We need a collet body for our TIG torches, sizes 17, 18 and 26. It's the hollow wear part at the front that holds the collet and tungsten, carries the current and feeds argon into the cup. Welders get through a lot of them, so plan on 100,000 a year at no more than $1.50 each to make. This one is for 3.2 mm tungsten (ISO 6848, ±0.1 mm), which mustn't sit more than 0.2 mm off centre in the nose.

It has to fit what people already own. The head has a 3/8-32 UNEF-2B thread in a flat metal face, sometimes countersunk to 10 mm. Between 5.9 and 6.7 mm of the body goes in behind that face. Overall length is 47 ±0.5 mm, and the insulator ring leaves room for 11.3 mm diameter. Cups are 3/8-16 UNC-2B, and the tightest have a 7.80 mm minor diameter. They need at least four full turns, starting 10 to 12 mm back from the nose. The split collet is 50 mm long with a 5 mm shank. It goes in from behind and closes on a 60° cone, and the back cap pushes it with up to 300 N.

The worst duty is 350 A in the water-cooled torch, with the front at up to 300 °C. Argon runs up to 16 l/min, with 0.2 bar available to push it through. People fit the body with their fingers, about 0.5 N m, and it should make good contact like that. Some will nip it up with pliers, so it must survive 1 N m.

## Design

**What the torch fixes and what it leaves open**

The head, cup, collet and tungsten fix both threads, the 60° cone and the length. The wall, gas path, contact face and grip are left to choose. Three loads matter:

- The back cap pulls the wall forward with 300 N.
- Pliers at 1 N m preload the rear thread to about 1 / (0.2 × 0.0094 m) = 530 N.
- 350 A runs from the head to the collet through the same wall.

**Design decisions**

1. **One piece.** A separate seat or nose would let worn parts be changed alone. But the tightest cup passes only 7.80 mm and the bore needs 6.2 mm, which leaves 0.8 mm a side. Two nested walls would be under 0.4 mm each, with a joint in the current path. A single piece also suits the $1.50 aim.

2. **Tellurium copper, C14500, hard drawn.** Brass is cheaper to cut but conducts heat about a third as well. Over the 34 mm from seat to stop face, taking the nose's 17 mm² of wall all the way, copper drops 0.034 / (355 × 17e-6) = 6 K per watt. Brass drops about 17 K. Plain copper conducts slightly better but makes long, stringy chips. The tellurium breaks them, which matters with two threads and a deep bore at this cost.

3. **A 6.2 mm bore, set by gas on one side and wall on the other.** Around the 5 mm collet it leaves π/4 × (6.2² − 5²) = 10.6 mm² for argon. At 16 l/min that is 25 m/s. A 5.8 mm bore would leave 6.8 mm² and 39 m/s. A 6.6 mm bore would thin the nose wall from 0.775 to 0.575 mm.

4. **A 7.75 mm nose with a tapered tip.** It passes the tightest cup with 0.05 mm to spare on diameter. The tip tapers to 5.7 mm over 3.5 mm and leads the cup on.

5. **Four radial gas holes just behind the seat.** The closed collet all but blocks the nose, so argon must leave behind it.
   - Four 2.4 mm holes give 18 mm², more than the ring that feeds them, and leave 9.4 mm² of metal between them.
   - Six 2.0 mm holes of similar total area would leave only about 7.5 mm².
   - Two larger holes would leave more metal but feed the cup from two sides only.
   - The holes are centred 8.3 mm from the nose. Their edges clear the seat by 0.7 mm, and their countersunk mouths stop about 1 mm short of the cup thread.

6. **One cone from electrode hole to bore.** The collet floats 0.6 mm a side, so its rim can reach the bore wall. A cone that stopped at 5 mm diameter would leave a ledge to catch it. The cone runs from 3.4 to 6.2 mm diameter, between 4 and 6.4 mm from the nose. Without friction it turns 300 N of push into 300 / tan 30° = 520 N of radial squeeze.

7. **A 3.4 mm electrode hole.** The largest tungsten is 3.3 mm, so it still slides. The smallest is 3.1 mm and can sit 0.15 mm off centre. A 3.6 mm hole would allow 0.25 mm and miss the target.

8. **A collar that seats on the head.** Its rear face is 6.3 mm from the rear end.
   - The collar is 11 mm in diameter. The rim has only a 0.2 mm radius, so the flat reaches 10.6 mm.
   - On a head countersunk to 10 mm, that leaves 9.7 mm² of contact. A 0.4 mm radius would leave 3.2 mm².
   - Behind the collar is a relief 1.5 mm wide and 8 mm in diameter, below the 8.5 mm thread root. The face can therefore seat before the thread ends.

9. **Cup thread that fades into a land.** The groove rises out within a 9 mm land over 3 mm of length. A relief groove cut to the thread root would extend the 0.79 mm wall further along the body.

10. **A diamond knurl for the fingers.** It is 7.9 mm long, with 30 grooves of each hand. At its 4.9 mm radius, 0.5 N m needs about 100 N from the fingertips.

**Strength where the wall is cut away**

- Between the gas holes: 300 N / 9.4 mm² = 32 MPa on average. Hard drawn bar yields at about 300 MPa.
- In the relief: about (530 + 300) N / 20 mm² = 41 MPa of tension. If all of the 1 N m twists it, shear adds 1,000 N mm × 4 mm / 257 mm⁴ = 16 MPa.
- On the stop face of a countersunk head: 530 N / 9.7 mm² = 55 MPa.

**Turning a thin tube from bar**

Drawn 11 mm bar is the stock, so the collar keeps the bar's diameter. A 12 mm bar would use 19% more copper and need another cut. A forged blank would save metal, but the threads, relief and cross holes would still have to be machined.

1. Turn the relief, stop face and shank on the bar. Roll the knurl while the bar is solid.
2. Cut the torch thread, then drill the bore, cone and electrode hole from behind in the same grip, so they run true to each other. The bore is about 41 mm deep, or 6.5 diameters.
3. Part off and grip the torch end in soft jaws. Turn the nose and cut the cup thread.
4. Chamfer the front of the electrode hole in that same grip.
5. Drill and countersink the gas holes from outside in a jig.
6. Ream the bore to 6.2 mm after the gas holes, which shears off their burrs.
7. Tumble, wash and dip against tarnish. The finish must not insulate the contact faces.

**Bought parts**

None go into the body. The collet, tungsten, cup, insulator ring and back cap are sold separately.

**Fitting it in the torch**

1. Switch off, let the torch cool and remove the back cap.
2. Put the insulator ring on the head.
3. Screw the body in until its collar seats.
4. Screw on the cup.
5. Insert the collet and tungsten from behind, slits forward.
6. Set the stick-out, then tighten the back cap.

**Check against the brief**

| Target | Verdict |
|---|---|
| 100,000 a year | Suits bar turning; cycle time to be tested |
| $1.50 to make | Not costed. Served by one piece, free-cutting copper and a collar at bar size; bar, machining and finishing must be priced before release |
| Tungsten within 0.2 mm of centre | Met as drawn: 0.15 mm with the thinnest tungsten. That leaves 0.05 mm for half the hole's oversize plus its offset from the nose, which is turned in a second grip; to be measured on trial parts |
| Head thread | Met: 3/8-32 UNEF-2A sizes |
| 5.9 to 6.7 mm behind the head's face | Met: 6.3 mm |
| Length 47 ±0.5 mm | Met: 47 mm |
| Diameter up to 11.3 mm | Met: 11 mm |
| Cup thread, four full turns, starting at 10 to 12 mm | Met by size: 4.5 turns at full crest, starting at 11.8 mm. The thread root clears the tightest cup by only 0.03 mm on diameter, so the fit is to be tested on real cups, cold and hot |
| Collet and 60° cone | Met by size; grip to be tested |
| 300 N from the back cap | Met cold: 32 MPa between the gas holes, or about 96 MPa at their edges with a notch factor of 3, against a yield of about 300 MPa. To be tested hot |
| 350 A | To be tested. Resistive loss is under 7 W with the copper cold, taking all 47 mm at the thinnest ring plus the gas-hole webs |
| 300 °C at the front | To be tested, as heat may soften the hard temper |
| 16 l/min on 0.2 bar | To be tested. One velocity head at 25 m/s is only about 0.005 bar |
| Good contact when finger-tight | Missed at full cap force: 0.5 N m gives about 270 N of preload against 300 N. The stop face can unload and leave the current to the thread, whose flanks the cap's 300 N still presses together. Before release this bare copper joint must be tested for heating at 350 A, finger-tight and at full cap force, and if it fails be silver-plated, priced against the $1.50 and tested again. The model doesn't yet include this plating |
| 1 N m with pliers | Met cold: about 41 MPa of tension and 16 MPa of shear in the relief. Combined they make 50 MPa, or 150 MPa if its corners triple that, still half of yield |

The weak spots are the 0.775 mm nose wall and the metal between the gas holes, where 350 A means 37 A/mm². Both follow from fitting gas, collet and wall inside a 7.80 mm cup. Contact on countersunk heads is also narrow. Until the finger-tight joint has passed at 350 A, a light nip with pliers is the better way to fit the body for high current.

design.py (build123d, millimetres) builds the pieces and their assembly, and ends with product, the parts list, where each made piece names the folder of its shop programs. Its other words: bodies: what moves as one, the first standing still; order: each copy with the way it comes from, and how far; stands: false if it is held, hung or bolted down; mounted: what a wall, door or bench holds; part_of: the larger machine; yearly: how many are made in a year; spec: the ratings, loads, sizes and flows of such a product.

FILE: design.py
"""Collet body for TIG torches of sizes 17, 18 and 26. Its axis is Z, from the nose at 0 to the torch end."""
from math import atan, degrees, pi, radians, tan

from build123d import *


MATERIAL = "copper"
GRADE = "tellurium copper C14500, hard drawn H04, ASTM B301"  # as the bar is ordered
INCH = 25.4
LENGTH = 47

# Outside: each zone's diameter, then its places from the nose
TIP_D, TAPER_END = 5.7, 3.5
NOSE_D, NOSE_END = 7.75, 10.9  # kept slim enough to pass through the tightest cup thread
LAND_D, LAND_START, LAND_END = 9, 19.7, 22.9
KNURL_D, KNURL_START, KNURL_END = 9.8, 23.4, 31.3
SHANK_D, SHANK_END = 9.6, 35.2
COLLAR_D, STOP_FACE = 11, 40.7  # its rear face seats on the torch head and takes the current
RELIEF_D, RELIEF_END = 8, 42.2
END_CHAMFER = 0.5
RAMP = 0.7  # length of the slope at each step
BLEND = 0.4  # radius of the corners of the outline
STOP_BLEND = 0.2  # at the rim of the stop face: small, to keep the contact ring wide

THREAD_ANGLE = 60
# Cup thread: 3/8-16 UNC-2A right hand, ASME B1.1; its root clears the ceramic cup's smallest minor diameter, 7.8
CUP_D, CUP_PITCH, CUP_ROOT_D, CUP_ROOT_FLAT = 9.45, INCH / 16, NOSE_D + 0.02, 0.43
CUP_START, CUP_TURNS = 10.1, 6  # the groove at full depth
RUN_OUT, RUN_OUT_RISE = 3, 0.7  # the groove then fades in the land; drawn smooth, cut in fine steps
# Torch thread: 3/8-32 UNEF-2A right hand, ASME B1.1
TORCH_D, TORCH_PITCH, TORCH_ROOT_D, TORCH_ROOT_FLAT = 9.4, INCH / 32, 8.5, 0.15
TORCH_TURNS = 7

# Diamond knurl, rolled up from the shank's diameter
KNURL_PITCH, KNURL_SLANT = 1, 30
KNURL_ROOT_D, KNURL_ROOT_FLAT, KNURL_ANGLE = 9.3, 0.1, 120  # a groove's section along the axis

GAS_HOLE_D, GAS_SINK_D, GAS_HOLE_AT = 2.4, 2.9, 8.3
GAS_HOLES = 4

# Inside
ELECTRODE_HOLE_D = 3.4  # guides a 3.2 mm tungsten to ISO 6848, which may be 0.1 over
SEAT_START, SEAT_ANGLE = 4, 60  # one cone from electrode hole to bore, which closes the collet
BORE_D = 6.2  # takes the 50 mm collet with a ring of argon round it
FRONT_MOUTH_D, REAR_MOUTH_D, MOUTH_ANGLE = 3.8, 7, 60  # lead-ins for electrode and collet

ROLL = 15


def cone_length(d1, d2, included_angle):
    return abs(d1 - d2) / 2 / tan(radians(included_angle / 2))


CUP_END = CUP_START + CUP_TURNS * CUP_PITCH
KNURL_GROOVES = round(pi * SHANK_D / KNURL_PITCH)  # of each hand
KNURL_LEAD = round(pi * KNURL_D / tan(radians(KNURL_SLANT)))
SEAT_END = SEAT_START + cone_length(ELECTRODE_HOLE_D, BORE_D, SEAT_ANGLE)

# Corners of the half section, as (diameter, place)
OUTSIDE = [
    (FRONT_MOUTH_D, 0), (TIP_D, 0),
    (NOSE_D, TAPER_END), (NOSE_D, NOSE_END),
    (CUP_D, NOSE_END + RAMP), (CUP_D, LAND_START - RAMP),
    (LAND_D, LAND_START), (LAND_D, LAND_END),
    (SHANK_D, KNURL_START), (KNURL_D, KNURL_START + RAMP), (KNURL_D, KNURL_END - RAMP),
    (SHANK_D, KNURL_END), (SHANK_D, SHANK_END),
    (COLLAR_D, SHANK_END + RAMP), (COLLAR_D, STOP_FACE),
    (RELIEF_D, STOP_FACE), (RELIEF_D, RELIEF_END),
    (TORCH_D, RELIEF_END + RAMP), (TORCH_D, LENGTH - END_CHAMFER),
    (TORCH_D - 2 * END_CHAMFER, LENGTH), (REAR_MOUTH_D, LENGTH),
]
INSIDE = [
    (FRONT_MOUTH_D, 0), (ELECTRODE_HOLE_D, cone_length(FRONT_MOUTH_D, ELECTRODE_HOLE_D, MOUTH_ANGLE)),
    (ELECTRODE_HOLE_D, SEAT_START), (BORE_D, SEAT_END),
    (BORE_D, LENGTH - cone_length(BORE_D, REAR_MOUTH_D, MOUTH_ANGLE)), (REAR_MOUTH_D, LENGTH),
]


def outside_contour(corners):
    """The outline with its blends: x is the radius, y the place from the nose."""
    blends = [STOP_BLEND if corner == (COLLAR_D, STOP_FACE) else BLEND for corner in corners[1:-1]]
    with BuildLine() as contour:
        FilletPolyline([(d / 2, z) for d, z in corners], radius=blends)
    return contour.wire()


def helical_groove(crest_d, root_d, flat, angle, lead, start, length, rise=0, lefthand=False):
    """A flat-bottomed vee, a little taller than the crest, swept along a helix that may rise out of the work."""
    root, depth = root_d / 2, 1.1 * (crest_d - root_d) / 2
    half = flat / 2 + depth * tan(radians(angle / 2))
    with BuildPart() as groove:
        with BuildLine():
            Helix(lead, length, root, center=(0, 0, start), cone_angle=degrees(atan(rise / length)), lefthand=lefthand)
        with BuildSketch(Plane.XZ), Locations((root, start)):
            Polygon((0, -flat / 2), (depth, -half), (depth, half), (0, flat / 2), align=None)
        sweep(is_frenet=True)
    return groove.part


def make_collet_body():
    cup_form = CUP_D, CUP_ROOT_D, CUP_ROOT_FLAT, THREAD_ANGLE, CUP_PITCH
    torch_form = TORCH_D, TORCH_ROOT_D, TORCH_ROOT_FLAT, THREAD_ANGLE, TORCH_PITCH
    knurl_form = KNURL_D, KNURL_ROOT_D, KNURL_ROOT_FLAT, KNURL_ANGLE, KNURL_LEAD
    cup_turn = helical_groove(*cup_form, CUP_START, CUP_PITCH)
    run_out = helical_groove(*cup_form, CUP_END, RUN_OUT, rise=RUN_OUT_RISE)
    torch_turn = helical_groove(*torch_form, RELIEF_END, TORCH_PITCH)
    knurl_grooves = [helical_groove(*knurl_form, LAND_END, KNURL_END - LAND_END, lefthand=left) for left in (False, True)]
    with BuildPart() as body:
        # Turned body with bore, seat and electrode hole
        with BuildSketch(Plane.XZ):
            with BuildLine():
                add(outside_contour(OUTSIDE))
                Polyline([(d / 2, z) for d, z in INSIDE])
            make_face()
        revolve(axis=Axis.Z)
        # Gas holes with chamfered mouths
        with PolarLocations(NOSE_D / 2, GAS_HOLES), Locations(Location((0, 0, GAS_HOLE_AT), (0, 90, 0))):
            CounterSinkHole(GAS_HOLE_D / 2, GAS_SINK_D / 2, depth=NOSE_D / 4, counter_sink_angle=90)
        # Cup thread
        with Locations([(0, 0, n * CUP_PITCH) for n in range(CUP_TURNS)]):
            add(cup_turn, mode=Mode.SUBTRACT)
        add(run_out, mode=Mode.SUBTRACT)
        # Torch thread
        with Locations([(0, 0, n * TORCH_PITCH) for n in range(TORCH_TURNS)]):
            add(torch_turn, mode=Mode.SUBTRACT)
        # Diamond knurl
        for groove in knurl_grooves:
            with PolarLocations(0, KNURL_GROOVES):
                add(groove, mode=Mode.SUBTRACT)
    return body.part


AXIS_HEIGHT = COLLAR_D / 2

if __name__ == "__main__":
    collet_body = make_collet_body()
    assembly = Compound(children=[
        Location((0, 0, AXIS_HEIGHT), (0, 90, -ROLL)) * collet_body,  # Collet body-1
    ])

product = {
    "name": "TIG torch collet body",
    "yearly": 100000,
    "part_of": "TIG welding torch, size 17, 18 or 26",
    "pieces": {"Collet body": {"folder": "collet_body", "material": MATERIAL, "finish": "copper"}},
    "bodies": {"body": ["Collet body-1"]},
    "order": [{"put": ["Collet body-1"]}],
    "stands": False,
    "mounted": ["Collet body-1"],  # held by its fine thread and collar in the torch head, not on a wall or bench
    "spec": {
        "size": [LENGTH, COLLAR_D, COLLAR_D],
        "grams": 14,
        "mates": [["Collet body-1", "3/8-32"],  # torch head
                  ["Collet body-1", "3/8-16"],  # cup
                  ["Collet body-1", "TIG collet seat"],
                  ["Collet body-1", "tungsten electrode 3.2"]],
        # The back cap pushes the collet into the seat: an estimated ring load, given at its centre
        "loads": [{"on": "Collet body-1", "newtons": 300, "way": [-1, 0, 0], "at": [SEAT_END, 0, AXIS_HEIGHT]}],
        # Argon runs round the collet and leaves by all four holes, of which one is named
        "flows": [{"of": "argon", "bar": 0.2, "bore": GAS_HOLE_D,
                   "in": [LENGTH - 1, 0, AXIS_HEIGHT],
                   "out": [GAS_HOLE_AT, -BORE_D / 2, AXIS_HEIGHT + BORE_D / 2 * tan(radians(ROLL))]}],
    },
}
